We keep hearing the same thing from pipefitters on building sites: there's no bench, so they end up threading pipe on the floor. I'd like us to make a pipe vise on its own folding tripod, about 3,000 a year. It's a middle-priced tradesman's tool: not the cheapest on the shelf, but cost matters. It will live outdoors and in vans, get cutting oil on it and be knocked about.

It has to take steel pipe from 6A to 80A, which is 10.5 to 89.1 mm outside. Pipe comes in 5.5 m lengths and one fitter loads it alone, so nobody should have to feed it in end first, and the back end needs holding up. With no more than 200 N of pull on the handle it should hold 50A pipe (60.5 mm) against 250 Nm while a thread is cut. The pipe's centre should sit 800 to 1,100 mm off the floor, and the jaws should carry 1,000 N downwards. For heavy jobs the crews can fix the stand down with the M10 floor anchors they already carry. They also want to put bends of 30 degrees into 8A, 10A and 15A pipe (13.8, 17.3 and 21.7 mm) by hand, without bringing another tool.

Set up, it should stay within 1.2 by 1.0 m of floor. Folded, it has to lie across a van, so 1.7 m at most, and one person carries it, so keep it under 21 kg. The faces that grip the pipe wear out, and the fitter must be able to change them on site.

---

## What the pipe and the fitter ask

Pipe in 5.5 m lengths must drop in from above, so the clamp opens. Plain steel won't hold the threading torque. At 10 kN, a pipe held at two points above (faces at 15°) and two below (30°) feels 2 × 5.2 + 2 × 5.8 = 21.9 kN of contact force. With friction of 0.15 that holds 21,900 × 0.15 × 0.030 m = 99 Nm. For 250 Nm the grip must act like friction of 0.38, so the teeth have to bite.

The design loads are therefore 10 kN of clamping, 30 Nm on the screw (200 N at 150 mm) and 1,000 N down on the jaws.

## Choices weighed at the limits

| Choice | Option | At the brief's limits | Result |
|---|---|---|---|
| Clamp frame | Closed, fixed | 5.5 m pipe goes in end first | loses |
| | C-frame, open at one side | 10 kN × 68 mm (half the pipe, play, half a limb) = 680 Nm in one limb | loses |
| | Hinged yoke with a hook | about 300 Nm in the crown; limbs mostly pull | chosen |
| Lower V | 90° | 89.1 mm pipe touches 45 mm up the slope | loses |
| | 120° | touches 26 mm up; smaller jaws, lower yoke | chosen |
| Front legs | 33° splay | 1.34 m wide | loses |
| | 26.5° splay | 1.09 m wide | chosen |
| Leg restraint | None | 237 Nm at each front pivot every time, and legs fold in when lifted | loses |
| | Chains | tie the legs, but let them fold in when lifted | loses |
| | Adjustable rods | tie and prop | chosen |

## Reaching from 10.5 to 89.1 mm

The lower jaws cover 2 to 29 mm from the root of the V. The smallest pipe touches at 3 mm and the largest at 25.7 mm. The upper jaw has a shallow 15° V, so it too touches on both sides of the pipe's top. When it grips 10.5 mm pipe, about 2 mm of stroke is left. Total stroke is 101 mm.

The yoke's guide ribs stand 101 mm apart, round a pipe of 89.1. As the yoke swings shut, the lower end of the far rib passes 124 mm from the hinge; the far side of the largest pipe lies at 121 mm.

## Screw, slide and hook

The screw is Tr20 × 4. Its lead angle is 4.05° against a friction angle of almost 9°, so it stays where it is left. With friction of 0.15 it needs 2.06 Nm per kN in the thread and 0.70 under its foot: 30 / 2.76 = 10.9 kN. The weakest section is the 11 mm neck above the foot: 10,000 / 95 mm² = 105 MPa. The crown gives 43 mm of thread, about ten turns.

The foot turns on the hardened back of the upper jaw. A two-piece slide closes round foot and jaw, rides on the yoke's ribs and lifts the jaw when the screw is turned back.

The hinge lies 73 mm from the screw and the hook's pin 87 mm, so they share 10 kN as 5.4 and 4.6 kN. Beside its boss the crown sees 4.6 kN × 66 mm = 300 Nm over about 4,500 mm³, or 67 MPa. With the bar slid right out, 200 N at 220 mm makes that 16 kN and 107 MPa. Ductile iron yields at about 320 MPa, so it carries both, and it gives where grey iron might crack.

The yoke opens 93.5°, past its balance, and lies on a stop. The hook's own weight swings it under the catch.

## Legs that stay spread

Each spread leg lies in a V in its socket. Under 1,000 N a front foot carries about 545 N, weight included, 434 mm out from its pivot: 237 Nm. Two rod braces, 585 mm below the pivots, tie the left and rear legs to the right one. At an estimated 260 N, a brace takes off about 150 Nm.

A brace may be slack, so the leg's head must bear the full 237 Nm. That presses the tube on the lower edge of the V, 28.7 mm from the pivot, with 8.3 kN, or 5.5 kN on each flank, and bends its wall by about 12 Nm. Spread over an estimated 20 mm of length, 2.3 mm of wall alone would see 700 MPa, twice its yield. A 4 mm steel sleeve inside the head takes most of it, at about 200 MPa.

Turnbuckles run the braces out until the play is gone, 3 mm a turn, and lock nuts hold them. Run right off its rod, a turnbuckle would let the brace go, so each rod's last two threads are punched over inside the window. The braces then also keep the legs from folding when the stand is lifted. Unhooked, they lie up along the right leg.

The front toes reach only about 80 mm ahead of the screw. That keeps the floor clear for the fitter's feet, and costs stability.

## Rest and benders

A V rest stands 203 mm behind the screw, its root level with the jaws'. Three grooved saddles take the small pipe. It goes down through a slot, catches under a lip and is levered over. Bend radii at the pipe's axis are 76 mm for 15A, 44 for 10A and 42 for 8A.

## Making 3,000 a year

A welded table would mean jigging sockets, lugs, catch, rest and saddles one by one. At this volume we expect a casting to pay for its pattern, but have no sum for it yet.

| Pieces | Material | Process | What it asks |
|---|---|---|---|
| Base | ductile iron | sand cast with one core, milled, drilled, painted | parting at the table's top, draft of 1° or more, risers over the thick front sockets |
| Yoke | ductile iron | cast flat, milled, crown bored and threaded, painted | parting in the middle plane, stock on the crown |
| Hook, slide halves, turnbuckles | ductile iron | sand cast, machined, painted | draft, stock on working faces |
| Jaws | C45 | sawn, milled, hardened, blackened | teeth open at both ends, holes before hardening |
| Feed screw, handle bar | C45 | turned, zinc plated | thread reliefs |
| Balls | phenolic | moulded round steel inserts | parting at the equator |
| Hook pin | S235 | turned, painted, tail rolled over | a shoulder, so the hook stays free |
| Legs | S355 tube, 34 × 2.3 | one end pressed flat, drilled, powder coated after welding | a drain hole |
| Leg sleeves | S355 tube, 29.4 × 4 | turned to a press fit, welded in, drilled with the leg | no seam bead inside the leg's head |
| Feet | S235, 5 mm | stamped | rounded corners |
| Staples, hook rods | S235 rod | bent; rod threads rolled | inside radius at least half the rod |
| Eye rods | S355 rod | bent, thread rolled | straight thread end |

Thread ends on screw and yoke come off the machine as thin slivers, and cut edges come off sharp. They cut hands, so the slivers are ground off and all cut edges but the teeth's are broken by 0.5 mm before the finish goes on.

Bolts, nuts, washers, jaw screws, ball inserts, the warning label and the separate stand are bought. The hinge and leg bolts have plain shanks, so nothing pivots on a thread.

## Putting it together

1. Press and weld the sleeves into the leg heads and drill through both. Thread the eye rods on their staples, weld staples and feet to the legs, and coat them.
2. Screw the lower jaws to the base and stick the warning on its table.
3. Run the screw down through the crown, close the slide round foot, jaw and ribs, and fit bar and balls.
4. Bolt the yoke to the base; hang the hook and roll its pin's tail.
5. Run lock nuts, then turnbuckles and hook rods onto the right leg's eye rods, and punch over the rods' last threads inside the windows. Bolt on the right leg, then the left and rear legs. Hook in the braces and lock them.

## Check against the brief

- **Pipe of 10.5 to 89.1 mm, loaded from above:** met.
- **Back end held up:** for a full 5.5 m length gripped near its end, missed by the vise alone and met with the separate stand that comes with it. The pipe's middle lies about 2.7 m back, far behind the rear toe at 0.79 m, and the rest only steadies shorter pipe. A length of 80A weighs about 48 kg, or 474 N; a stand 4 m back carries 474 × 2.7 / 4 = 320 N of it. We buy a folding one for at least 1,000 N, with a V head that adjusts from 800 to 1,050 mm. It adds cost and a second load to carry; whether it may be left out of the 21 kg and the floor limit is still to be asked of the buyer.
- **250 Nm on 50A pipe at 200 N of pull:** to be tested. The clamping force is there (10.9 kN) once the stand is anchored; the teeth's bite is an estimate.
- **Pipe centre at 800 to 1,100 mm:** met, 944 to 989 mm.
- **1,000 N on the jaws:** to be tested. With a brace slack, the sleeved tube heads see about 200 MPa against a yield of 355, but that sum rests on an estimated length of bearing. Tubes and sockets need a proof load before it is printed as a rating.
- **M10 anchors:** met, 12 mm holes.
- **30° bends:** to be tested for kinking. The slots allow 38° for 15A and 50° for the others. The pull it takes, and whether that tips the vise over its rear toe, must be worked out first.
- **Floor of 1.2 × 1.0 m:** met by the tripod, 1.09 × 0.87 m; the separate stand for long pipe goes outside it.
- **Folded length of 1.7 m:** met, 1.47 m with the screw right up.
- **Under 21 kg:** to be weighed; without the separate stand it is 19.5 kg nominal, 0.5 of that in the sleeves, and 20.5 at most by estimate.
- **Teeth changed on site:** met. One M6 screw frees each lower jaw, two M8 bolts the upper.
- **Outdoor use and knocks:** to be tested; every piece we make is coated, plated or blackened, except the phenolic balls.
- **Cost:** not costed; castings, machining and the separate stand must be priced against other middle-priced vises before release.

Weak spots:

- Standing free, the vise tips forward at about 32 Nm (191 N × 0.17 m), or 27 N of one-sided pull at the handle. The bar wants both hands. Heavy threading needs the anchors: over the line from a front toe to the rear one, the weight holds only 191 N × 0.47 m = 90 Nm. One-sided pulls at the handle need them too. A label on the table, between jaws and benders and laminated against oil, warns of both. That doesn't settle it: toes set 0.13 m further ahead, all that the floor limit leaves, would raise the 27 N only to about 47, so the buyer must also say whether every one-sided pull may need anchors.
- The hinge bolt's head leaves little room for a spanner; it takes a 16 mm socket from the front.
- The yoke may have a small shrinkage void above its free fork, so the first castings are to be cut open.

## Tipping and legs come first

The legs' proof load, the pricing and the buyer's answers on tipping and the separate stand hold up release, and no vise leaves without its warning. The label, the separate stand, the punched threads and the trimmed edges aren't drawn in the model below.

design.py (build123d, millimetres) builds the pieces and their assembly, and ends with product, the parts list, where each made piece names the folder of its shop programs. Its other words: bodies: what moves as one, the first standing still; joins: how the copies of a body hold; joints: a tree, each at 0 in the pose drawn; after: joints that move first; holds_by: the pair that keeps a setting, or hand, or load; lifted: off the floor for this move; stops: copies that meet at the end of a range; loops: pins that close a linkage; order: each copy with the way it comes from, and how far; show: about six seconds of the product at work; set: formed after fitting; carries: the load of its use; yearly: how many are made in a year; spec: the ratings, loads, sizes and flows of such a product; lead: screwed in along its way. Part 1 of 2:

FILE: design.py
"""Tripod yoke pipe vise for pipe of 10.5 to 89.1 mm (steel pipe 6A to 80A)."""
import math

from build123d import *


DRAFT, ROOT, EDGE = 1.5, 3, 3  # of the castings (EN-GJS-500-7): draft, fillet at the foot of a wall, round edge

# Base: z = 0 is the table's top and the parting; the screw stands over the origin
TABLE_HEIGHT, TABLE_THICK, WALL = 915, 6, 6
TABLE_PLAN, TABLE_CORNER = [(60, 20), (98, 45), (103, 118), (103, 196), (30, 222)], 12
SKIRT_EDGE = [(0, -20), (56, -20), (56, -46), (74, -34), (118, -31), (125, -21), (162, -21), (192, -11), (230, -11)]  # y, z
BRIDGE_HEIGHT, BRIDGE_END, BRIDGE_CORNER = 33, 87, 5
CATCH_TIP, CATCH_UNDER, CATCH_RAMP = 100, 10, 10
BRIDGE_PLAN = [(34, -35), (CATCH_TIP, -18), (CATCH_TIP, 17), (42, 22), (34, 35)]
HOLLOW_PLAN, HOLLOW_TOP, SEAT_THICK = [(33, -28), (80, -16), (80, 6), (48, 13)], 25, 11  # cored room under the bridge
HINGE_X, HINGE_Z, HINGE_HOLE = 73, 51, 10.2  # for an M10 bolt, in both lugs and forks: the yoke can be hung either way round
LUG_R, LUG_THICK, LUG_STOCK = 14, 15.5, 1.5
VEE_Z, VEE_SLOPE, VEE_DEPTH, SEAT_WIDTH = 23, 30, 5, 27.4
REST_Y, REST_WIDTH, REST_THICK, REST_HEIGHT = 203, 52, 20, 35
HANGER_X, HANGER_Y, HANGER_WIDTH = 91, 153, 12
BEAD_AT, BEAD_R, BEAD_DEPTH = (102, 119), 4, 32

# Benders: saddle's width, radius and crest of its groove's floor, slope of the pipe, lever from saddle to lip
MIDDLE_BENDER, SIDE_BENDER = (40, 65, VEE_Z + 0.5, 38, 62), (33, 35, 15, 50, 48)
MIDDLE_GROOVE, RIGHT_GROOVE, LEFT_GROOVE = 22, 18, 14.5  # for steel pipe 15A (21.7), 10A (17.3) and 8A (13.8)
SIDE_X, SIDE_Y, SIDE_TURN = 74, 173, 8  # turned so that the pipe passes between the front legs, under their sockets
SADDLE_RIM, LIP_THICK, LIP_NOTCH = 6, 8, 4  # the lip hangs under the table
SADDLE_UNDER, SADDLE_RECESS = (24, 32, 8), 5.5  # thins the side saddles from below

# Legs: structural steel tube
TUBE, TUBE_WALL, TUBE_ABOVE = 34, 2.3, 28  # wall, and length over the pivot
PIVOT_Z, PIVOT_HOLE, LEG_HOLE = -42, 12.2, 12.5  # for an M12 bolt; the leg's hole has room for its coat
FRONT_PIVOT, FRONT_SPLAY, FRONT_HEADING = (71, 39), 26.5, 11.5
REAR_PIVOT, REAR_SPLAY = (0, 178), 33
SOCKET_WIDTH, SOCKET_GAP, SOCKET_BELOW, SOCKET_CORNER, SOCKET_DRAFT = 50, 36, 20, 15, 1
SOCKET_VEE, SOCKET_ROUND = 45, 12  # the spread leg lies in a V, which centres it
CHEEK_FOOT, CHEEK_TOP, CHEEK_ROUND = 14, 42, 16
RIB_DEPTH, FRONT_RIB, REAR_RIB = 21, 90, 107  # the cheeks run on as ribs under the table
FLAT_LENGTH, FLAT_TAPER, FLAT_WIDTH = 8, 1.2 * TUBE, math.pi * (TUBE - TUBE_WALL) / 2 + TUBE_WALL
DRAIN, DRAIN_AT = 5, 22  # on the leg's underside
SLEEVE_WALL, SLEEVE_ABOVE, SLEEVE_BELOW = 4, 25, 50  # stiffens the leg's head where it bears in the socket; lengths from the pivot
FOOT_LENGTH, FOOT_WIDTH, FOOT_THICK, FOOT_CORNER = 40, 52, 5, 3  # a butt-welded toe, as the bender can't fold the tube's flat end
FOOT_ROOT = 3  # where the flat's edge meets the toe; the weld fills a groove over it and one under it
FOOT_HOLE, FOOT_HOLE_AT = 12, 22  # for an M10 floor anchor, which long pipe and heavy threading need

# Yoke: drawn lying flat, y = 0 at the hinge
YOKE_WIDTH, YOKE_TOP, YOKE_CORNER, LIMB_END = 180, 162, 45, 15
WINDOW_WIDTH, WINDOW_TOP, WINDOW_CORNER = 112, 121, 10
WEB_THICK, RIM_THICK, RIM_WIDTH = 14, 26, 10
GUIDE_THICK, GUIDE_GAP, GUIDE_END, GUIDE_STOCK = 7, 101, 9, 1.5
GUIDE_PLAY, RIB_PLAY = 0.4, 0.75  # a side: on the ribs' milled edges, and on their cast faces
GUIDE_TOP, GUIDE_CUT = WINDOW_TOP - 4.5, 8  # where the cut along the ribs runs out
BOSS, BOSS_TOP, BOSS_STOCK = 42, 164, 2
FORK_R, FORK_TOP, FORK_THICK, FORK_DROP = 17, 32, 38, 1.2
SLOT_WIDTH, FORK_DISC, FORK_SLOT, HOOK_DISC, HOOK_SLOT = 16, 100, (95, -26), 80, (111, 60)  # the slots' floors are arcs
EAR_THICK, EAR_PLAN = 31, [(68, 20), (89, 20), (89, 44), (104, 65), (86, 91), (68, 71)]
HOOK_PIN, PIN_HEAD = (87, 65), (18, 6)
PIN_D, PIN_SHOULDER, PIN_TAIL, PIN_BORE, PIN_BORE_DEPTH, PIN_RIM = 12, 24, 8, 5.5, 2, (11.5, 1.3)  # a shoulder rivet with a hollow tail
EAR_HOLE, TAIL_HOLE, HOOK_HOLE = 12.2, 8.2, 12.5  # in the front ear, the rear ear and the hook

# Hook: drawn lying flat, origin at its pin
HOOK_THICK, HOOK_EYE, HOOK_LEAN, NOSE_R = 14.5, 14, 16, 24
HOOK_DROP = HINGE_Z + HOOK_PIN[1] - CATCH_UNDER
LATCH_PLAY, THROAT_R, THROAT_X = 2.5, 4, 14  # room for the nose's swing and the cast fork's scatter; the throat's round root
HOOK_FRONT = [(5, -48), (THROAT_X + 1, -90), (THROAT_X + 1, -HOOK_DROP)]
PANEL_TOP, PANEL_END, PANEL_LEAN, PANEL_DEPTH = (13.5, -28), (32, -HOOK_DROP - 3), 13, 1.5

# Feed screw: Tr20 x 4 to ISO 2904; z = 0 under its button
SCREW_D, PITCH, SCREW_CORE, NUT_CORE, NUT_ROOT, NUT_MOUTH, GROOVE_TIP = 20, 4, 15.5, 16, 20.5, 22, 1.45
BUTTON_D, BUTTON_HEIGHT, BUTTON_PLAY, NECK_D = 15, 6, 0.4, 11
THREAD_FROM, THREAD_TO, RELIEF, RELIEF_D = 22, 166, 4, 15
HEAD_D, HEAD_HEIGHT, SCREW_LENGTH, CROSS_HOLE = 30, 24, 212, 13.5
BUTTON_Y = 46  # over the hinge, as the vise stands
SCREW_START = THREAD_FROM - PITCH // 2
NUT_START = BUTTON_Y + SCREW_START + 12.5 * PITCH
BAR_D, BAR_LENGTH, BALL_D, BALL_FLAT = 13, 222, 28, 11
STUD_D, STUD_PITCH, BAR_STUD, STUD_RELIEF, STUD_ROOT = 8, 1.25, 11, 2, 6.2  # M8 studs on the bar
INSERT_D, INSERT_LENGTH, INSERT_THREAD, INSERT_WAIST, INSERT_PROUD = 12, 14, 12, 10, 0.5  # moulded into the ball

# Slide and jaws: y = 0 under the button
SLIDE_THICK, SLIDE_BOTTOM, SLIDE_TOP, SLIDE_BOSS, SLIDE_STOCK = 26, -9, 21, 24, 1.5
SLIDE_SHOULDERS = [(WINDOW_WIDTH / 2 - 2 * RIB_PLAY, 18), (20, 19.5)]
NOSE_PLAN, NOSE_TOP = [(16.5, 2), (9, 17)], 4
SLIDE_BOLT, SLIDE_HOLE = (32, 5), 9  # for M8 bolts
UPPER_WIDTH, UPPER_HEIGHT, UPPER_LENGTH, UPPER_SLOPE = 24, 20, 60, 15
KEY_LENGTH, KEY_HEIGHT, DOVETAIL_NECK, JAW_PLAY = 16, 3, 15, 0.15
CHAMBER, CHAMBER_CORNER, NECK_HOLE = 23, 3.5, 12  # round the button
LOWER_WIDTH, LOWER_THICK, LOWER_LENGTH, LOWER_OUT = 27, 10, 68, 15.5
TOOTH_PITCH = 3
TOOTH_DEPTH = TOOTH_PITCH / 2  # the flanks meet in a sharp edge of 90 degrees
JAW_SCREW, JAW_HOLE, JAW_SCREW_HEAD, JAW_SCREW_SUNK = 6, 6.6, 13.44, 1.5  # for ISO 10642 M6
JAW_SINK = JAW_SCREW_HEAD + 2 * JAW_SCREW_SUNK

# Braces: pairs are the front brace's and the side brace's
STAPLE_ROD, STAPLE_R = 8, 9.5
STAPLE_Z, STAPLE_NECK, STAPLE_SPLAY, STAPLE_ARM = 288, 48, 27, 38  # the hooks' staples close round the hooks
VEE_LEVELS, VEE_SPLAY, VEE_ARM = (281, 305), 30, 26  # each eye has a V staple of its own
VEE_SEAT = ((TUBE + STAPLE_ROD) / 2 - STAPLE_R) / math.sin(math.radians(VEE_SPLAY))
ROD, ROD_PITCH, ROD_THREAD, ROD_CHAMFER = 10, 1.5, 130, 1  # M10
EYE_ROD, EYE_R, EYE_NECK, EYE_SWEEP = 275, 12, 60, 290
HOOK_RODS, HOOK_BEND, HOOK_ANGLE, HOOK_TAIL = (320, 270), 10, 93, 43  # bent past square, the tail follows the arc on which it is lifted out
HOOK_SEAT, HOOK_LIFTS = 0.5, (0.5, 0.2)  # the hook is run out into its staple's neck, and its bend lies on the bow
BUCKLE_LENGTH, BUCKLE_WIDTH, BUCKLE_THICK, BUCKLE_WINDOW = 186, 39, 11, (138, 21)
BUCKLE_BOSS, BUCKLE_NECK, BUCKLE_STOCK = 20, (83, 8), 1.5

# ISO 4017 heads and ISO 4032 nuts: across flats, height; ISO 7089 washers: bore, outside, thickness
HINGE_BOLT, LEG_BOLT = 65, 80  # ISO 4014: plain for 39 and 50, through both cheeks
HEADS = {8: (13, 5.3), 10: (16, 6.4), 12: (18, 7.5)}
NUTS = {8: (13, 6.8), 10: (16, 8.4), 12: (18, 10.8)}
WASHERS = {8: (8.4, 16, 1.6), 10: (10.5, 20, 2), 12: (13, 24, 2.5)}  # under the nuts and the balls


def sin(degrees):
    return math.sin(math.radians(degrees))


def cos(degrees):
    return math.cos(math.radians(degrees))


def tan(degrees):
    return math.tan(math.radians(degrees))


UPRIGHT, FLIP = Rot(90, 0, 0), Rot(0, 180, 0)
LOW = (Align.CENTER, Align.CENTER, Align.MIN)
LEFT_SOCKET = Pos(-FRONT_PIVOT[0], FRONT_PIVOT[1]) * Rot(0, 0, 180 + FRONT_HEADING)
RIGHT_SOCKET = Pos(*FRONT_PIVOT) * Rot(0, 0, -FRONT_HEADING)
REAR_SOCKET = Pos(*REAR_PIVOT) * Rot(0, 0, 90)
SOCKETS = [LEFT_SOCKET, RIGHT_SOCKET, REAR_SOCKET]
BENDERS = [(Pos(0, REST_Y), MIDDLE_GROOVE, *MIDDLE_BENDER),
           *[(Pos(side * SIDE_X, SIDE_Y) * Rot(0, 0, -side * SIDE_TURN), groove, *SIDE_BENDER) for side, groove in ((1, RIGHT_GROOVE), (-1, LEFT_GROOVE))]]
SEATS = [Rot(0, 0, turn) * Pos(0, 0, VEE_Z) * Rot(0, -VEE_SLOPE, 0) * Pos(LOWER_OUT, 0, 0) for turn in (0, 180)]


def outline(points, radius=0, mirrored=False):
    """A polygon with round corners; mirrored: the points are its right half."""
    with BuildSketch() as sketch:
        Polygon(*points, *[(-x, y) for x, y in reversed(points)] * mirrored)
        if radius:
            fillet(vertices(), radius)
    return sketch.sketch


def oblong(width, length, radius=0):
    return outline([(width / 2, -length / 2), (width / 2, length / 2)], radius, mirrored=True)


def arch(width, bottom, top, radius):
    """A rectangle with round top corners."""
    with BuildSketch() as sketch:
        add(outline([(width / 2, bottom), (width / 2, top)], mirrored=True))
        fillet(vertices().group_by(Axis.Y)[-1], radius)
    return sketch.sketch


def vee(z, radius=0):
    """The room over a V of the lower jaws' slope."""
    return outline([(0, z), (80, z + 80 * tan(VEE_SLOPE)), (-80, z + 80 * tan(VEE_SLOPE))], radius)


def pad(sketch, height, edge=0, draft=DRAFT):
    """A cast pad that rises from its sketch with draft, and ends in a round edge."""
    with BuildPart() as part:
        extrude(sketch, height, taper=draft)
        if edge:
            fillet(faces().sort_by(Axis.Z)[-1].edges(), edge)
    return part.part


def recess(sketch, z, depth, edge=0, draft=DRAFT):
    """The same, sunk downward from z."""
    return pad(sketch, depth, edge, draft).mirror(Plane.XY.offset(z / 2))


def level(part, z):
    """The flat faces of a part at one height."""
    return part.faces().filter_by(Plane.XY).filter_by_position(Axis.Z, z - 0.01, z + 0.01)


def footed(feature):
    """A cast feature with a fillet round its foot at z = 0."""
    with BuildPart() as part:
        add([feature, Pos(0, 0, -2) * pad(oblong(400, 400), 2)])
        fillet(level(part.part, 0).sort_by(SortBy.AREA)[-1].inner_wires().edges(), ROOT)
        split(bisect_by=Plane.XY)
    return part.part


def thread_groove(root, crest, start, turns):
    """The turns of a right-hand trapezoidal groove about z."""
    flare = GROOVE_TIP / 2 + abs(crest - root) * tan(15)
    section = Plane.XZ * outline([(root, -GROOVE_TIP / 2), (crest, -flare), (crest, flare), (root, GROOVE_TIP / 2)])
    turn = Solid.sweep(section.face(), Wire(Edge.make_helix(PITCH, PITCH, root)), is_frenet=True)
    return [Pos(0, 0, start + k * PITCH) * turn for k in range(turns)]


def socket(splay, reach):
    """A leg's socket, and the room in it."""
    def seat(z):  # the point of the V in which the spread leg lies
        return TUBE / 2 * math.hypot(1 / cos(splay), tan(SOCKET_VEE)) + (PIVOT_Z - z) * tan(splay)

    def wall(z):  # the same, where it stops the folded leg
        return (TUBE / 2 + (PIVOT_Z + TUBE_ABOVE - z) * lean) / cos(SOCKET_VEE)

    bottom, lean = PIVOT_Z - SOCKET_BELOW, tan(SOCKET_DRAFT)
    knee = PIVOT_Z + (seat(PIVOT_Z) - wall(PIVOT_Z)) / (tan(splay) - lean / cos(SOCKET_VEE))
    out = seat(bottom) - SOCKET_ROUND * (1 / cos(SOCKET_VEE) - 1) + WALL
    with BuildPart() as body:
        add(Rot(0, 0, -90) * recess(arch(SOCKET_WIDTH, -reach, out, SOCKET_CORNER), 0, 1 - bottom, draft=SOCKET_DRAFT))
        with BuildSketch(Plane.XZ):
            Polygon((-reach, 0), (-reach, -RIB_DEPTH), (-CHEEK_TOP, -RIB_DEPTH), (-CHEEK_FOOT, bottom), (out + 1, bottom), (out + 1, 0))
            fillet(vertices().filter_by_position(Axis.X, -CHEEK_TOP - 1, 0), CHEEK_ROUND)
        extrude(amount=SOCKET_WIDTH, both=True, mode=Mode.INTERSECT)
    with BuildPart() as room:
        for z, x in ((-TABLE_THICK, wall(-TABLE_THICK)), (knee, wall(knee)), (bottom - 1, seat(bottom - 1))):
            wider = -(z + TABLE_THICK) * lean
            back, side = WALL - reach - wider, SOCKET_GAP / 2 + wider
            with BuildSketch(Plane.XY.offset(z)):
                Polygon((back, -side), (x - side * tan(SOCKET_VEE), -side), (x, 0), (x - side * tan(SOCKET_VEE), side), (back, side))
                fillet(vertices().sort_by(Axis.X)[2:], SOCKET_ROUND)
        loft(ruled=True)
        fillet(faces().sort_by(Axis.Z)[-1].edges(), ROOT)
    return body.part, room.part


def saddle(groove, width, radius, crest):
    """A round groove over an arc, between two rims."""
    with BuildPart() as part:
        with BuildSketch(Plane.XZ):
            add(outline([(width / 2, -1), (width / 2 - 2, crest + SADDLE_RIM)], mirrored=True))
            with Locations((0, crest + groove / 2)):
                Circle(groove / 2, mode=Mode.SUBTRACT)
            fillet(vertices().group_by(Axis.Y)[-1], 1.5)
        revolve(axis=Axis((0, 0, crest - radius), (1, 0, 0)))
        split(bisect_by=Plane.XY)
    return footed(part.part)


def collar(width, lip, end, depth):  # round a bender's slot, under the table; its deep front end is the lip
    with BuildPart() as part:
        add(pad(outline([(width / 2, lip - LIP_THICK), (width / 2, end)], WALL, mirrored=True), 2 * depth))
        split(bisect_by=Plane((0, lip, depth), z_dir=(0, WALL - depth, lip - end)))
        fillet(faces().filter_by(lambda face: 0.5 < face.normal_at().Z)[0].edges(), 2)
    return footed(part.part).mirror(Plane.XY.offset(-TABLE_THICK / 2))


def bender(groove, width, radius, crest, slope, lever):
    """The pipe is pushed down through the slot, catches in the notch of the lip, and is levered over the saddle.
    Gives the saddle, the lip and the room for the pipe; origin under the saddle's crest."""
    pipe = Pos(0, 0, crest - radius) * Rot(slope, 0, 0) * Pos(0, -lever, radius + groove / 2)
    lip = (pipe * Pos(0, 0, groove / 2)).position
    end, depth = 1.5 - math.sqrt(crest * (2 * radius - crest)), LIP_NOTCH - lip.Z
    slot = Pos(0, (lip.Y + end) / 2) * oblong(groove + 2, end - lip.Y, groove / 2)
    with BuildPart() as room:
        add([pad(slot, crest + SADDLE_RIM, draft=-3), recess(slot, 0, depth + 1, draft=-DRAFT)])
        with Locations(pipe * UPRIGHT):
            Cylinder(groove / 2, 4 * LIP_THICK)
    return saddle(groove, width, radius, crest), collar(width, lip.Y, end + WALL, depth - TABLE_THICK), room.part


def pipe_rest():
    """Two horns on the crest of the middle saddle, whose groove is the root of their V; it lies in line with the jaws."""
    with BuildPart() as part:
        add(pad(oblong(REST_WIDTH, REST_THICK, 5), REST_HEIGHT + 5, draft=2))
        with BuildSketch(Plane.XZ):
            add(oblong(80, 2 * REST_HEIGHT))
            add(vee(VEE_Z, 4), mode=Mode.SUBTRACT)
            fillet(vertices().filter_by_position(Axis.X, -30, 30).group_by(Axis.Y)[-1], 3)
        extrude(amount=REST_THICK, both=True, mode=Mode.INTERSECT)
        fillet(edges().filter_by(lambda e: e.bounding_box().min.Z > VEE_Z - 1 and e.bounding_box().size.Y < 15), 1.5)
        add(Pos(0, 0, VEE_Z - ROOT) * pad(oblong(MIDDLE_GROOVE - 1, 2 * REST_THICK), REST_HEIGHT, draft=-3), mode=Mode.SUBTRACT)
    return footed(part.part)


def lug():
    """As cast, with stock on both sides; its round edges lead the fork in."""
    rise = HINGE_Z - BRIDGE_HEIGHT
    with BuildPart() as part:
        with BuildSketch(Plane.XZ):
            with BuildLine():
                arc = CenterArc((0, rise), LUG_R, 2, 176)
                Polyline(arc @ 1, arc @ 1 + (arc % 1) * (rise + 2), arc @ 0 - (arc % 0) * (rise + 2), arc @ 0)
            make_face()
        extrude(amount=LUG_THICK, both=True)
        add(Pos(0, 0, -2) * pad(oblong(50, LUG_THICK + 2 * LUG_STOCK + 1), rise + LUG_R + 3), mode=Mode.INTERSECT)
        fillet(edges().filter_by(lambda e: abs(e.center().Y) > 5 and e.center().Z > 1), 4)
    return footed(part.part)


def bridge():
    """Carries the jaws and the lugs. Its right end is the catch, and its left shoulder stops the open yoke."""
    plan, ramp = outline(BRIDGE_PLAN, BRIDGE_CORNER, mirrored=True), CATCH_TIP - CATCH_RAMP
    with BuildPart() as part:
        add(pad(plan, BRIDGE_HEIGHT, EDGE))
        add(footed(part.part) & Pos(0, 30) * pad(oblong(2 * BRIDGE_END + 4, 40), ROOT + 1))
        with BuildSketch(Plane.XZ):
            add(vee(VEE_Z - VEE_DEPTH, ROOT))
        extrude(amount=50, both=True, mode=Mode.SUBTRACT)
        add(Pos(HINGE_X, 0, BRIDGE_HEIGHT) * lug())
        with BuildSketch(Plane.XZ):
            Polygon((ramp - 1, BRIDGE_HEIGHT + 1), (CATCH_TIP + 5, BRIDGE_HEIGHT + 1), (CATCH_TIP + 5, BRIDGE_HEIGHT - CATCH_RAMP - 5))
        extrude(amount=50, both=True, mode=Mode.SUBTRACT)
        add(recess(plan & oblong(2 * BRIDGE_END - 1, 100), 0, TABLE_THICK + 1, 2))
    return part.part


def hollow():
    with BuildPart() as part:
        add(Pos(0, 0, -10) * pad(outline(HOLLOW_PLAN, 6, mirrored=True), HOLLOW_TOP + 10))
        with BuildSketch(Plane.XZ):
            add(vee(VEE_Z - (LOWER_THICK + SEAT_THICK) / cos(VEE_SLOPE), 10))
        extrude(amount=50, both=True, mode=Mode.SUBTRACT)
        fillet(edges().filter_by(lambda e: e.bounding_box().min.Z > -9 and e.bounding_box().size.Y < 36), ROOT)
    return part.part


def pocket(plan):  # under the table, between skirt and sockets
    depth = 50
    cheeks = SOCKET_WIDTH - 2 * (TABLE_THICK + depth) * tan(SOCKET_DRAFT)
    with BuildSketch() as sketch:
        offset(plan, -WALL)
        add([RIGHT_SOCKET * Pos(0, -50) * oblong(400, cheeks + 100), REAR_SOCKET * Pos(0, 100) * oblong(400, cheeks + 200)], mode=Mode.SUBTRACT)
        split(bisect_by=Plane.XZ.offset(-REST_Y))
        fillet(vertices().filter_by(lambda v: not 80 < v.Y < 200), 6)
    return Pos(0, 0, -TABLE_THICK - depth) * pad(sketch.sketch, depth, ROOT, SOCKET_DRAFT)

def base_casting():
    """The right half is drawn and mirrored; the benders follow."""
    (front, front_room), (rear, rear_room) = socket(FRONT_SPLAY, FRONT_RIB), socket(REAR_SPLAY, REAR_RIB)
    plan = outline(TABLE_PLAN, TABLE_CORNER, mirrored=True)
    with BuildPart() as base:
        add(recess(plan, 0, 50))
        with BuildSketch(Plane.YZ):
            add(outline([(0, 10), *SKIRT_EDGE, (230, 10)], 4))
        extrude(amount=120, both=True, mode=Mode.INTERSECT)
        for length, thick in ((460, 2 * TABLE_THICK), (70, TABLE_THICK)):  # no skirt where the ribs run, or in front
            add(Pos(0, 0, -40 - thick) * pad(oblong(170, length), 40), mode=Mode.SUBTRACT)
        add([RIGHT_SOCKET * front, REAR_SOCKET * rear, bridge()])
        add([RIGHT_SOCKET * front_room, REAR_SOCKET * rear_room, hollow(), pocket(plan)], mode=Mode.SUBTRACT)
        add(Pos(HANGER_X + 15, HANGER_Y, -30) * pad(oblong(30, HANGER_WIDTH + 2, 5), 30, draft=2), mode=Mode.SUBTRACT)
        with Locations(Pos(*BEAD_AT) * FLIP):
            Cone(BEAD_R, BEAD_R - BEAD_DEPTH * tan(DRAFT), BEAD_DEPTH, align=LOW)
        split(bisect_by=Plane.YZ)
        mirror(about=Plane.YZ)
        for place, *sizes in BENDERS:
            top, lip, room = [place * part for part in bender(*sizes)]
            add([top & pad(plan, REST_HEIGHT), lip])
            add(room, mode=Mode.SUBTRACT)
        with Locations(*[place * Pos(0, 0, -TABLE_THICK) for place, *_ in BENDERS[1:]]):
            add(pad(oblong(*SADDLE_UNDER), SADDLE_RECESS, ROOT, draft=5), mode=Mode.SUBTRACT)
        add(Pos(0, REST_Y) * pipe_rest())
    return base.part

def make_base():
    with BuildPart() as base:
        add(base_casting())
        with Locations(*SEATS), Locations((0, 0, -LOWER_THICK)):
            Box(SEAT_WIDTH, 100, 30, align=LOW, mode=Mode.SUBTRACT)
            Hole(JAW_SCREW / 2, SEAT_THICK + 2)
        with Locations((0, 0, BRIDGE_HEIGHT)), GridLocations(2 * HINGE_X, LUG_THICK + 10, 2, 2):
            Box(40, 10, 40, align=LOW, mode=Mode.SUBTRACT)
        with GridLocations(2 * BRIDGE_END + 20, 0, 2, 1):
            Box(20, 60, CATCH_UNDER, align=LOW, mode=Mode.SUBTRACT)
        with Locations(Pos(0, 0, HINGE_Z) * UPRIGHT), GridLocations(2 * HINGE_X, 0, 2, 1):
            Cylinder(HINGE_HOLE / 2, 30, mode=Mode.SUBTRACT)
        with Locations(*[place * Pos(0, 0, PIVOT_Z) * UPRIGHT for place in SOCKETS]):
            Cylinder(PIVOT_HOLE / 2, SOCKET_WIDTH + 2, mode=Mode.SUBTRACT)
    return base.part


def fork(drop):
    """Half a limb's end; the free one is longer by drop, and stands on the bridge."""
    with BuildPart() as part:
        with BuildSketch(), Locations((0, -drop)):
            Circle(FORK_R)
            Rectangle(2 * FORK_R, FORK_TOP + drop, align=(Align.CENTER, Align.MIN))
        extrude(amount=FORK_THICK / 2, taper=DRAFT)
        chamfer(edges().group_by(Axis.Z)[-1].sort_by(Axis.Y)[-1], (FORK_THICK - WEB_THICK) / 2 + 1)
        fillet(edges().filter_by(lambda e: e.bounding_box().max.Z > FORK_THICK / 2 - 0.1 and e.center().Z > 12), 2.5)
    return part.part


def ear():
    """Half the pad that carries the hook's pin."""
    with BuildPart() as part:
        with BuildSketch() as plan:
            Polygon(*EAR_PLAN)
            fillet(vertices().sort_by(Axis.X)[-1], HOOK_EYE)
            fillet(vertices().filter_by_position(Axis.X, 0, YOKE_WIDTH / 2).filter_by_position(Axis.Y, FORK_TOP, WINDOW_TOP), 5)
        add(pad(plan.sketch, EAR_THICK / 2, 2))
        web = Pos(0, 0, WEB_THICK / 2)
        add(web * (footed(web.inverse() * part.part) & pad(oblong(YOKE_WIDTH - RIM_WIDTH, 300), ROOT + 1)))
    return part.part


def crown_boss():
    """Half of it as cast, with stock on top."""
    with BuildPart() as part:
        with BuildSketch(Plane.ZX.offset(WINDOW_TOP - 2)):
            Circle(BOSS / 2)
        extrude(amount=50)
        add(pad(outline([(BOSS, WINDOW_TOP - 0.5), (BOSS, BOSS_TOP + BOSS_STOCK)], mirrored=True), BOSS), mode=Mode.INTERSECT)
    return part.part


def yoke_casting():
    """The upper half is drawn, then mirrored."""
    def inside(width, top):
        return lambda edge: abs(edge.center().X) < width / 2 + 1.5 and LIMB_END + 5 < edge.center().Y < top + 1.5

    field = YOKE_WIDTH - 2 * RIM_WIDTH, YOKE_TOP - RIM_WIDTH
    with BuildPart() as yoke:
        add(pad(arch(YOKE_WIDTH, LIMB_END, YOKE_TOP, YOKE_CORNER), RIM_THICK / 2, EDGE))
        add(recess(arch(field[0], 0, field[1], YOKE_CORNER - RIM_WIDTH), RIM_THICK / 2, (RIM_THICK - WEB_THICK) / 2, ROOT, draft=10), mode=Mode.SUBTRACT)
        fillet(level(yoke.part, RIM_THICK / 2).edges().filter_by(inside(*field)), 2)
        add(recess(arch(WINDOW_WIDTH + 1, 0, WINDOW_TOP + 0.5, WINDOW_CORNER), 10, 10, draft=3), mode=Mode.SUBTRACT)
        fillet(level(yoke.part, WEB_THICK / 2).edges().filter_by(inside(WINDOW_WIDTH, WINDOW_TOP)), 2)
        add([Pos(-HINGE_X, 0) * fork(0), Pos(HINGE_X, 0) * fork(FORK_DROP), ear(), crown_boss()])
        with GridLocations(GUIDE_GAP - 2 * GUIDE_STOCK + 14, 0, 2, 1):
            add(pad(outline([(7, GUIDE_END), (7, WINDOW_TOP + 6)], EDGE, mirrored=True), GUIDE_THICK / 2, draft=3))
        mirror(about=Plane.XY)
    return yoke.part


def make_yoke():
    with BuildPart() as yoke:
        add(yoke_casting())
        with BuildSketch():
            with Locations((0, FORK_SLOT[1])), GridLocations(2 * FORK_SLOT[0], 0, 2, 1):
                Circle(FORK_DISC / 2)
            with Locations(HOOK_SLOT):
                Circle(HOOK_DISC / 2)
            with Locations((0, GUIDE_TOP / 2)), GridLocations(GUIDE_GAP - GUIDE_CUT, 0, 2, 1):
                SlotCenterToCenter(GUIDE_TOP, GUIDE_CUT, 90)
        extrude(amount=SLOT_WIDTH / 2, both=True, mode=Mode.SUBTRACT)
        with GridLocations(2 * HINGE_X, 0, 2, 1):
            Hole(HINGE_HOLE / 2)
        with Locations(HOOK_PIN):
            Hole(TAIL_HOLE / 2)
            Cylinder(EAR_HOLE / 2, EAR_THICK, align=LOW, mode=Mode.SUBTRACT)
        with Locations(Plane.ZX.offset(BOSS_TOP)):
            Box(50, 50, 5, align=LOW, mode=Mode.SUBTRACT)
            CounterSinkHole(NUT_CORE / 2, NUT_MOUTH / 2, BOSS_TOP - WINDOW_TOP + 2, 90)
        add(thread_groove(NUT_ROOT / 2, NUT_CORE / 2 - 0.5, NUT_START, (BOSS_TOP - WINDOW_TOP) // PITCH + 4), rotation=(-90, 0, 0), mode=Mode.SUBTRACT)
    return yoke.part


def hook_casting():
    """Its weight lies outside the pin, and swings the nose under the catch."""
    with BuildSketch() as plan:
        with BuildLine():
            eye = CenterArc((0, 0), HOOK_EYE, HOOK_LEAN, 220)
            nose = CenterArc((NOSE_R, -HOOK_DROP), NOSE_R, 180, 180 + HOOK_LEAN)
            Line(nose @ 1, eye @ 0)
            Polyline(eye @ 1, eye @ 1 + (eye % 1) * 15.5, *HOOK_FRONT, nose @ 0)
        make_face()
        fillet(vertices().filter_by_position(Axis.Y, -95, -15), 20)
        fillet(vertices().filter_by_position(Axis.Y, -HOOK_DROP - 1, -HOOK_DROP + 1), 3)
    with BuildSketch() as panel:
        with BuildLine():
            top, end = CenterArc(PANEL_TOP, 3, PANEL_LEAN, 180), CenterArc(PANEL_END, 7, 180 + PANEL_LEAN, 180)
            Line(top @ 1, end @ 0)
            Line(end @ 1, top @ 0)
        make_face()
    with BuildPart() as hook:
        add(pad(plan.sketch, HOOK_THICK / 2, 2))
        add(recess(panel.sketch, HOOK_THICK / 2, PANEL_DEPTH, draft=25), mode=Mode.SUBTRACT)
        mirror(about=Plane.XY)
    return hook.part


def make_hook():
    with BuildPart() as hook:
        add(hook_casting())
        Hole(HOOK_HOLE / 2)
        with BuildSketch(), Locations((THROAT_X - 12, -HOOK_DROP - LATCH_PLAY + THROAT_R)):
            SlotCenterToCenter(24, 2 * THROAT_R)
        extrude(amount=HOOK_THICK, both=True, mode=Mode.SUBTRACT)
    return hook.part


def make_feed_screw():
    """Greased. The button presses on the jaw, and lifts the slide by its collar."""
    head = SCREW_LENGTH - HEAD_HEIGHT
    with BuildPart() as screw:
        with BuildSketch(Plane.XZ):
            Polygon((0, 0), (BUTTON_D / 2 - 0.5, 0), (BUTTON_D / 2, 0.5), (BUTTON_D / 2, BUTTON_HEIGHT), (NECK_D / 2, BUTTON_HEIGHT),
                    (NECK_D / 2, THREAD_FROM), (BUTTON_D / 2, THREAD_FROM), (SCREW_D / 2, THREAD_FROM + (SCREW_D - BUTTON_D) / 2),
                    (SCREW_D / 2, THREAD_TO), (RELIEF_D / 2, THREAD_TO), (RELIEF_D / 2, THREAD_TO + RELIEF), (SCREW_D / 2, THREAD_TO + RELIEF),
                    (SCREW_D / 2, head), (HEAD_D / 2 - 1, head), (HEAD_D / 2, head + 1),
                    (HEAD_D / 2, SCREW_LENGTH - 1.5), (HEAD_D / 2 - 1.5, SCREW_LENGTH), (0, SCREW_LENGTH))
        revolve(axis=Axis.Z)
        add(thread_groove(SCREW_CORE / 2, SCREW_D / 2 + 0.5, SCREW_START, (THREAD_TO + RELIEF // 2 - SCREW_START) // PITCH), mode=Mode.SUBTRACT)
        with Locations(Plane.YZ.shift_origin((0, 0, SCREW_LENGTH - HEAD_HEIGHT / 2))):
            Hole(CROSS_HOLE / 2)
    return screw.part


def make_handle_bar():
    half, end = BAR_LENGTH / 2, BAR_LENGTH / 2 + BAR_STUD
    with BuildPart() as bar:
        with BuildSketch(Plane.XZ):
            Polygon((0, 0), (BAR_D / 2, 0), (BAR_D / 2, half), (STUD_ROOT / 2, half), (STUD_ROOT / 2, half + STUD_RELIEF),
                    (STUD_D / 2, half + STUD_RELIEF), (STUD_D / 2, end - 1), (STUD_D / 2 - 1, end), (0, end))
        revolve(axis=Axis.Z)
        mirror(about=Plane.XY)
    return bar.part


def make_ball_insert():
    """A closed, knurled bush with a waist; z = 0 at its mouth."""
    with BuildPart() as insert:
        Cylinder(INSERT_D / 2, INSERT_LENGTH, align=LOW)
        with BuildSketch(Plane.XZ), Locations((INSERT_WAIST / 2, INSERT_LENGTH / 2)):
            Rectangle(INSERT_D, 3, align=(Align.MIN, Align.CENTER))
        revolve(axis=Axis.Z, mode=Mode.SUBTRACT)
        Cylinder(STUD_D / 2, INSERT_THREAD, align=LOW, mode=Mode.SUBTRACT)
    return insert.part


def make_ball():
    with BuildPart() as ball:
        Sphere(BALL_D / 2)
        split(bisect_by=Plane.XY.offset(-BALL_FLAT))
        with Locations((0, 0, -BALL_FLAT - INSERT_PROUD)):
            add(make_ball_insert(), mode=Mode.SUBTRACT)
            Cylinder(STUD_D / 2, INSERT_THREAD, align=LOW, mode=Mode.SUBTRACT)
    return ball.part


def dovetail(play):
    """The section that keys the upper jaw to the slide."""
    top, bottom = -KEY_HEIGHT + play, SLIDE_BOTTOM - JAW_PLAY
    return outline([(DOVETAIL_NECK / 2 + play, bottom), (DOVETAIL_NECK / 2 + play + (top - bottom) * tan(30), top)], mirrored=True)


def slide_casting():
    """With stock on the joint face and underneath; z = 0 is the parting."""
    face, reach = SLIDE_THICK / 2 + SLIDE_STOCK, UPPER_LENGTH / 2 + SLIDE_STOCK
    with BuildPart() as slide:
        add(pad(outline([(NOSE_PLAN[0][0], -20), *NOSE_PLAN], EDGE, mirrored=True), reach))
        split(bisect_by=Plane((0, NOSE_TOP, reach), z_dir=(0, -2, -1)))
        add(pad(outline([(SLIDE_SHOULDERS[0][0], -30), *SLIDE_SHOULDERS], 5, mirrored=True), face, 2))
        fillet(level(slide.part, face)[0].inner_wires().edges(), 2.5)
        split(bisect_by=Plane((0, SLIDE_BOTTOM - SLIDE_STOCK, 0), z_dir=(0, 1, -tan(DRAFT))))
        with BuildPart():
            with BuildSketch(Plane.ZX.offset(10)), Locations((SLIDE_STOCK, 0)):
                Circle(SLIDE_BOSS / 2)
                Rectangle(10, SLIDE_BOSS, align=(Align.MAX, Align.CENTER))
            extrude(amount=15)
            add(pad(oblong(60, 2 * SLIDE_TOP), 20), mode=Mode.INTERSECT)
    return slide.part


def make_slide_half():
    """Two of them shut round the screw's button, the jaw's key and the yoke's guides."""
    with BuildPart() as slide:
        add(Pos(0, 0, -SLIDE_STOCK) * slide_casting())
        split(bisect_by=Plane.XY)
        split(bisect_by=Plane.ZX.offset(SLIDE_BOTTOM))
        with GridLocations(GUIDE_GAP - 2 * GUIDE_PLAY + 20, 0, 2, 1):
            Box(20, 60, GUIDE_THICK + 2 * RIB_PLAY, mode=Mode.SUBTRACT)
        extrude(arch(CHAMBER, -20, BUTTON_HEIGHT + BUTTON_PLAY, CHAMBER_CORNER), KEY_LENGTH / 2 + JAW_PLAY, mode=Mode.SUBTRACT)
        with BuildSketch(Plane.ZX):
            Circle(NECK_HOLE / 2)
        extrude(amount=30, mode=Mode.SUBTRACT)
        extrude(dovetail(JAW_PLAY), UPPER_LENGTH, mode=Mode.SUBTRACT)
        with Locations((0, SLIDE_BOLT[1])), GridLocations(2 * SLIDE_BOLT[0], 0, 2, 1):
            Hole(SLIDE_HOLE / 2)
    return slide.part


def upper_grooves():
    """The roots of the upper jaw's teeth, on a shallow V."""
    step, last = TOOTH_PITCH * tan(UPPER_SLOPE), UPPER_WIDTH // 2 // TOOTH_PITCH
    return [(k * TOOTH_PITCH, -UPPER_HEIGHT + (TOOTH_PITCH - step) / 2 + (last - abs(k)) * step) for k in range(-last, last + 1)]


def make_upper_jaw():
    with BuildPart() as jaw:
        with BuildSketch():
            add(outline([(UPPER_WIDTH / 2, -UPPER_HEIGHT), (UPPER_WIDTH / 2, SLIDE_BOTTOM - JAW_PLAY)], mirrored=True))
            add(dovetail(0))
            with Locations(*upper_grooves()):
                Polygon((0, 0), (-6, -6), (6, -6), mode=Mode.SUBTRACT)
        extrude(amount=UPPER_LENGTH / 2, both=True)
        with Locations((0, -KEY_HEIGHT / 2)):
            Box(dovetail(0).bounding_box().size.X, KEY_HEIGHT, KEY_LENGTH)
    return jaw.part


def make_lower_jaw():
    """z = 0 at the tips of its teeth."""
    with BuildPart() as jaw:
        with BuildSketch(Plane.XZ):
            Rectangle(LOWER_WIDTH, LOWER_THICK, align=(Align.CENTER, Align.MAX))
            with GridLocations(TOOTH_PITCH, 0, LOWER_WIDTH // TOOTH_PITCH + 1, 1):
                Polygon((0, -TOOTH_DEPTH), (TOOTH_DEPTH, 0), (-TOOTH_DEPTH, 0), mode=Mode.SUBTRACT)
        extrude(amount=LOWER_LENGTH / 2, both=True)
        CounterSinkHole(JAW_HOLE / 2, JAW_SINK / 2, counter_sink_angle=90)
    return jaw.part


def leg_length(splay):
    """From the pivot to the end of the flat."""
    return (TABLE_HEIGHT + PIVOT_Z - FOOT_ROOT + TUBE_WALL * sin(splay)) / cos(splay)


def make_leg(splay):
    """Origin at the pivot; its lower end is pressed flat."""
    flat = FLAT_LENGTH - leg_length(splay)
    with BuildPart() as leg:
        for inset, mode in ((0, Mode.ADD), (TUBE_WALL, Mode.SUBTRACT)):
            for z, thick, wide in ((flat + inset / 5, 2 * TUBE_WALL + 0.1, FLAT_WIDTH), (flat + FLAT_TAPER, TUBE, TUBE + 0.02)):
                with BuildSketch(Plane.XY.offset(z)):
                    SlotOverall(wide - 2 * inset, thick - 2 * inset, 90)
            loft(ruled=True, mode=mode)
        with BuildSketch(Plane.XY.offset(flat + FLAT_TAPER)):
            Circle(TUBE / 2)
            Circle(TUBE / 2 - TUBE_WALL, mode=Mode.SUBTRACT)
        extrude(amount=TUBE_ABOVE - flat - FLAT_TAPER)
        with BuildSketch(Plane.XY.offset(flat)):
            Rectangle(2 * TUBE_WALL, FLAT_WIDTH)
        extrude(amount=-FLAT_LENGTH)
        with Locations(UPRIGHT):
            Hole(LEG_HOLE / 2)
        with Locations(Pos(0, 0, DRAIN_AT - leg_length(splay)) * Rot(0, -90, 0)):
            Cylinder(DRAIN / 2, TUBE, align=LOW, mode=Mode.SUBTRACT)
    return leg.part


def make_leg_sleeve():
    """Pressed into the leg's head and welded at its upper edge; origin at the pivot."""
    with BuildPart() as sleeve:
        with BuildSketch(Plane.XY.offset(-SLEEVE_BELOW)):
            Circle(TUBE / 2 - TUBE_WALL)
            Circle(TUBE / 2 - TUBE_WALL - SLEEVE_WALL, mode=Mode.SUBTRACT)
        extrude(amount=SLEEVE_BELOW + SLEEVE_ABOVE)
        with Locations(UPRIGHT):
            Hole(LEG_HOLE / 2)
    return sleeve.part


def make_foot():
    with BuildPart() as foot:
        with BuildSketch():
            with Locations((FOOT_LENGTH / 2, 0)):
                RectangleRounded(FOOT_LENGTH, FOOT_WIDTH, FOOT_CORNER)
            with Locations((FOOT_HOLE_AT, 0)):
                Circle(FOOT_HOLE / 2, mode=Mode.SUBTRACT)
        extrude(amount=FOOT_THICK)
    return foot.part


def bent(path, d):
    """Round rod along a path."""
    with BuildPart() as rod:
        with BuildSketch(Plane(path @ 0, z_dir=path % 0)):
            Circle(d / 2)
        sweep(path=path)
        chamfer(faces().filter_by(GeomType.PLANE).edges(), ROD_CHAMFER)
    return rod.part


def make_hook_staple():
    """Origin in its eye, 1 mm wider than the hook, which pushes into the pinched neck or pulls on the bow; the arms are welded to the tube."""
    with BuildLine() as path:
        eye = CenterArc((0, 0), STAPLE_R, STAPLE_NECK, 360 - 2 * STAPLE_NECK)
        neck = JernArc(eye @ 0, -(eye % 0), STAPLE_R, 90 - STAPLE_NECK + STAPLE_SPLAY)
        mirror([neck, PolarLine(neck @ 1, STAPLE_ARM, STAPLE_SPLAY)], about=Plane.XZ)
    return bent(path.wire(), STAPLE_ROD)


def make_eye_staple():
    """Origin on the leg's axis. The V shuts one eye in, which pushes on the tube or pulls on the bow."""
    with BuildLine() as path:
        bow = CenterArc((VEE_SEAT, 0), STAPLE_R, VEE_SPLAY - 90, 180 - 2 * VEE_SPLAY)
        mirror(PolarLine(bow @ 1, VEE_ARM, 180 - VEE_SPLAY), about=Plane.XZ)
    return bent(path.wire(), STAPLE_ROD)

def make_eye_rod():
    """Origin in the eye; M10 right-hand."""
    neck = 2 * EYE_R * sin(EYE_NECK)
    with BuildLine(Plane.XZ) as path:
        Line((EYE_ROD, 0), (neck, 0))
        CenterArc((neck, EYE_R), EYE_R, -90, -EYE_NECK)
        CenterArc((0, 0), EYE_R, 90 - EYE_NECK, EYE_SWEEP)
    return bent(path.wire(), ROD)


def make_hook_rod(length):
    """Origin at the corner of its hook; M10 left-hand."""
    with BuildLine(Plane.XZ) as path:
        FilletPolyline((-length, 0), (0, 0), (HOOK_TAIL * cos(HOOK_ANGLE), -HOOK_TAIL * sin(HOOK_ANGLE)), radius=HOOK_BEND)
    return bent(path.wire(), ROD)


def turnbuckle_casting():
    """With stock on both ends."""
    (length, width), (end, neck) = BUCKLE_WINDOW, BUCKLE_NECK
    shoulder = length / 2 + EDGE
    with BuildPart() as body:
        add(pad(outline([(shoulder, -BUCKLE_WIDTH / 2), (end, -neck), (end, neck), (shoulder, BUCKLE_WIDTH / 2)], 8, mirrored=True), BUCKLE_THICK / 2, EDGE))
        with BuildPart():
            Cylinder(BUCKLE_BOSS / 2, BUCKLE_LENGTH + 4 * BUCKLE_STOCK, rotation=(0, 90, 0))
            add(pad(oblong(BUCKLE_LENGTH + 2 * BUCKLE_STOCK, 50), BUCKLE_BOSS), mode=Mode.INTERSECT)
        add(recess(oblong(length + 1, width + 1, 4), 12, 12, draft=2.5), mode=Mode.SUBTRACT)
        mirror(about=Plane.XY)
    return body.part


def make_turnbuckle():
    """M10 right-hand at -x, left-hand at +x."""
    with BuildPart() as body:
        add(turnbuckle_casting())
        Box(BUCKLE_LENGTH, 60, 60, mode=Mode.INTERSECT)
        with Locations(Plane.YZ):
            Hole(ROD / 2)
    return body.part


def hexagon(across, height):
    with BuildPart() as part:
        with BuildSketch():
            RegularPolygon(across / 2, 6, major_radius=False)
        extrude(amount=height)
        with BuildSketch(Plane.XZ):
            Polygon((0, 0), (across / 2, 0), (across * 0.6, across * 0.08), (across * 0.6, height - across * 0.08), (across / 2, height), (0, height))
        revolve(axis=Axis.Z, mode=Mode.INTERSECT)
    return part.part


def make_bolt(d, length):
    with BuildPart() as bolt:
        add(hexagon(*HEADS[d]))
        with Locations((0, 0, -length)):
            Cylinder(d / 2, length, align=LOW)
        chamfer(edges().sort_by(Axis.Z)[0], 0.6)
    return bolt.part


def make_nut(d, nylon=True):
    across, height = NUTS[d]
    with BuildPart() as nut:
        add(hexagon(across, height))
        if nylon:
            with Locations((0, 0, height)):
                Cone(across * 0.47, across * 0.4, 0.3 * d, align=LOW)
        Hole(d / 2)
    return nut.part


def make_washer(d):
    bore, outside, thick = WASHERS[d]
    with BuildPart() as washer:
        Cylinder(outside / 2, thick, align=LOW)
        Hole(bore / 2)
    return washer.part


def make_jaw_screw(length=20):
    head, r = JAW_SCREW_HEAD / 2, JAW_SCREW / 2
    with BuildPart() as screw:
        with BuildSketch(Plane.XZ):
            Polygon((0, 0), (head, 0), (r, r - head), (r, 0.6 - length), (r - 0.6, -length), (0, -length))
        revolve(axis=Axis.Z)
        with BuildSketch():
            RegularPolygon(2, 6, major_radius=False)
        extrude(amount=-2.6, mode=Mode.SUBTRACT)
    return screw.part

def hook_pin(rim, height):
    """z = 0 at the shoulder; the tail ends in a rim of that diameter and height."""
    ear, (head, dome) = (SLOT_WIDTH - EAR_THICK) / 2, PIN_HEAD
    with BuildPart() as pin:
        with BuildSketch(Plane.XZ):
            with BuildLine():
                Polyline((head / 2, PIN_SHOULDER), (PIN_D / 2, PIN_SHOULDER), (PIN_D / 2, 0), (PIN_TAIL / 2, 0), (PIN_TAIL / 2, ear), (0, ear), (0, PIN_SHOULDER + dome))
                TangentArc((0, PIN_SHOULDER + dome), (head / 2, PIN_SHOULDER), tangent=(1, 0))
            make_face()
        revolve(axis=Axis.Z)
        with Locations(Pos(0, 0, ear) * FLIP):
            Cylinder(rim / 2, height, align=LOW)
            Cylinder(PIN_BORE / 2, height, align=LOW, mode=Mode.SUBTRACT)
            Hole(PIN_BORE / 2, PIN_BORE_DEPTH)
    return pin.part


def make_hook_pin():
    """Its shoulder seats on the inside of the rear ear, so that rolling the tail over squeezes neither the ears nor the hook."""
    return hook_pin(*PIN_RIM)


# Where things stand
BASE = Pos(0, 0, TABLE_HEIGHT)
YOKE = BASE * Pos(0, 0, HINGE_Z) * UPRIGHT
SLIDES = [YOKE * Pos(0, BUTTON_Y) * Rot(0, turn, 0) for turn in (0, 180)]
SCREW = YOKE * Pos(0, BUTTON_Y) * Rot(-90, 0, 0)
HANDLE = SCREW * Pos(0, 0, SCREW_LENGTH - HEAD_HEIGHT / 2) * Rot(0, 90, 0)
BAR_ENDS = [HANDLE * Rot(0, turn, 0) * Pos(0, 0, BAR_LENGTH / 2) for turn in (0, 180)]
PIVOTS = [BASE * place * Pos(0, 0, PIVOT_Z) for place in SOCKETS]
SPLAYS = [FRONT_SPLAY, FRONT_SPLAY, REAR_SPLAY]
LEGS = [pivot * Rot(0, -splay, 0) for pivot, splay in zip(PIVOTS, SPLAYS)]
BOLT_SIDES = (1, -1, 1)


def cheek(k, side, across):
    """Where a head or washer of that width seats on a socket's drafted cheek."""
    return PIVOTS[k] * Rot(-90 * side * BOLT_SIDES[k], 0, 0) * Pos(0, 0, SOCKET_WIDTH / 2 + (PIVOT_Z + across / 2) * tan(SOCKET_DRAFT))


def on_leg(k, z):
    """A level frame on a leg's axis, z above the floor; x points outward."""
    drop = TABLE_HEIGHT + PIVOT_Z - z
    return PIVOTS[k] * Pos(drop * tan(SPLAYS[k]), 0, -drop)


def hook_staple(k, side):
    """One arm lies along the side of leg k, and the other against its slant. The eye stands to that side, so that the hook lifts out past the tube."""
    lap, between = (TUBE + STAPLE_ROD) / 2, 2 * STAPLE_SPLAY
    arm = STAPLE_R * (1 - 2 * sin(STAPLE_NECK - STAPLE_SPLAY))
    slant = lap * math.hypot(1, tan(SPLAYS[k]) * sin(between))
    inward = (slant + arm + (lap + arm) * cos(between)) / sin(between)
    return on_leg(k, STAPLE_Z) * Pos(-inward, side * (lap + arm)) * Rot(0, 0, -side * STAPLE_SPLAY)


def brace(staple, z, lift):
    """A brace both props and ties. For work it is run out until the legs lie in their Vs and the play is gone, then half a turn more, and locked.
    That stops the legs from folding; a load that spreads them soon brings it into tension, which spares the sockets.
    Gives the places of the eye's staple, the eye and the hook."""
    corner = (staple * Pos(HOOK_SEAT, 0, (STAPLE_ROD + ROD) / 2 + lift)).position
    middle, leg = on_leg(1, z).position, Plane(LEGS[1]).z_dir
    across = Vector(0, 0, 1).cross(corner - middle)
    vee = Plane(middle, x_dir=across.cross(leg), z_dir=leg).location
    centre = (vee * Pos((TUBE + ROD) / 2 + EYE_R, 0)).position
    along = corner - centre
    eye = Plane(centre, x_dir=along, z_dir=along.cross(across)).location
    return vee, eye, eye * Pos(along.length, 0)


FEET = [on_leg(k, FOOT_ROOT) * Pos(TUBE_WALL / cos(splay), 0, -FOOT_ROOT) for k, splay in enumerate(SPLAYS)]
STAPLES = [hook_staple(0, 1), hook_staple(2, -1)]
VEES, EYES, HOOKS = zip(*map(brace, STAPLES, VEE_LEVELS, HOOK_LIFTS))
GAPS = [(hook.position - eye.position).length - EYE_ROD - length for eye, hook, length in zip(EYES, HOOKS, HOOK_RODS)]
BUCKLES = [eye * Pos(EYE_ROD + gap / 2, 0) for eye, gap in zip(EYES, GAPS)]
INSERTS = [end * Pos(0, 0, WASHERS[STUD_D][2]) for end in BAR_ENDS]
HINGE_BACK = YOKE * Pos(-HINGE_X, 0, -FORK_THICK / 2) * FLIP
SLIDE_FRONT, SLIDE_BACK = [[half * Pos(side * SLIDE_BOLT[0], SLIDE_BOLT[1], SLIDE_THICK / 2) for side in (-1, 1)] for half in SLIDES]
LEG_BACKS = [cheek(k, -1, WASHERS[12][1]) for k in range(3)]

if __name__ == "__main__":
    front_leg, foot, eye_rod = make_leg(FRONT_SPLAY), make_foot(), make_eye_rod()
    slide_half, lower_jaw, ball, turnbuckle = make_slide_half(), make_lower_jaw(), make_ball(), make_turnbuckle()
    assembly = Compound(children=[
        BASE * make_base(),  # Base-1
        *[BASE * seat * lower_jaw for seat in SEATS],  # Lower jaw
        *[BASE * seat * Pos(0, 0, -JAW_SCREW_SUNK) * make_jaw_screw() for seat in SEATS],  # Jaw screw
        YOKE * make_yoke(),  # Yoke-1
        YOKE * Pos(-HINGE_X, 0, FORK_THICK / 2) * make_bolt(10, HINGE_BOLT),  # Hinge bolt-1
        HINGE_BACK * make_washer(10),  # Hinge washer-1
        HINGE_BACK * Pos(0, 0, WASHERS[10][2]) * make_nut(10),  # Hinge nut-1
        YOKE * Pos(*HOOK_PIN) * make_hook(),  # Hook-1
        YOKE * Pos(*HOOK_PIN, -SLOT_WIDTH / 2) * make_hook_pin(),  # Hook pin-1
        SCREW * make_feed_screw(),  # Feed screw-1
        HANDLE * make_handle_bar(),  # Handle bar-1
        *[place * make_washer(STUD_D) for place in BAR_ENDS],  # Ball washer
        *[place * make_ball_insert() for place in INSERTS],  # Ball insert
        *[place * Pos(0, 0, INSERT_PROUD + BALL_FLAT) * ball for place in INSERTS],  # Ball
        *[place * slide_half for place in SLIDES],  # Slide half
        SLIDES[0] * make_upper_jaw(),  # Upper jaw-1
        *[place * make_bolt(8, 40) for place in SLIDE_FRONT],  # Slide bolt
        *[place * make_washer(8) for place in SLIDE_BACK],  # Slide washer
        *[place * Pos(0, 0, WASHERS[8][2]) * make_nut(8) for place in SLIDE_BACK],  # Slide nut
        *[place * front_leg for place in LEGS[:2]],  # Front leg
        LEGS[2] * make_leg(REAR_SPLAY),  # Rear leg-1
        *[place * make_leg_sleeve() for place in LEGS],  # Leg sleeve
        *[place * foot for place in FEET],  # Foot
        *[cheek(k, 1, HEADS[12][0]) * make_bolt(12, LEG_BOLT) for k in range(3)],  # Leg bolt
        *[place * make_washer(12) for place in LEG_BACKS],  # Leg washer
        *[place * Pos(0, 0, WASHERS[12][2]) * make_nut(12) for place in LEG_BACKS],  # Leg nut
        *[place * make_hook_staple() for place in STAPLES],  # Hook staple
        *[place * make_eye_staple() for place in VEES],  # Eye staple
        *[place * eye_rod for place in EYES],  # Eye rod
        HOOKS[0] * make_hook_rod(HOOK_RODS[0]),  # Front hook rod-1
        HOOKS[1] * make_hook_rod(HOOK_RODS[1]),  # Side hook rod-1
        *[place * turnbuckle for place in BUCKLES],  # Turnbuckle
        *[place * Pos(-BUCKLE_LENGTH / 2, 0) * Rot(0, -90, 0) * make_nut(ROD, nylon=False) for place in BUCKLES],  # Lock nut
    ])

RED, BLACK, GREY = "#e8462a paint", "black paint", "#5a5c5e paint"
UP, DOWN, FRONT, BACK = [0, 0, 1], [0, 0, -1], [0, -1, 0], [0, 1, 0]
JAW_DOWN, JAW_UP = -47.7, 53.5
BAR_TRAVEL = (BAR_LENGTH - HEAD_D) / 2
YOKE_SWING, HOOK_SWING = 93.5, 127
BRACES = ["front", "side"]
LEG_NAMES = ["left leg", "right leg", "rear leg"]
LEG_TUBES = ["Front leg-1", "Front leg-2", "Rear leg-1"]
LEG_STAPLES = [["Hook staple-1"], ["Eye staple-1", "Eye staple-2"], ["Hook staple-2"]]
CATCHES = [[f"{name.title()} hook rod-1", f"Hook staple-{k + 1}"] for k, name in enumerate(BRACES)]
UNHOOKED = {"front brace.turn": 60, "side brace.turn": 70}


def at(place, x=0, y=0, z=0):
    return list((place * Pos(x, y, z)).position)


def way(place, x=0, y=0, z=0):
    return list((Rot(*place.orientation) * Pos(x, y, z)).position)


def thread(male, d, pitch, start, end):
    return {"male": male, "d": d, "pitch": pitch, "from": start, "to": end}


def made(folder, material, finish, *threads):
    return {"folder": folder, "material": material, "finish": finish, "threads": [thread(*sizes) for sizes in threads]}


def shank_bolt(d, pitch, length):
    """ISO 4014: the pivot runs on its plain shank; its lock nut is run up snug, and doesn't pinch the cheeks."""
    return {"bought": f"ISO4014 M{d}x{length} 8.8", "material": "bolt steel 23MnB4", "finish": "zinc steel",
            "threads": [thread(True, d, pitch, [0, 0, 2 * d + 6 - length], [0, 0, -length])]}
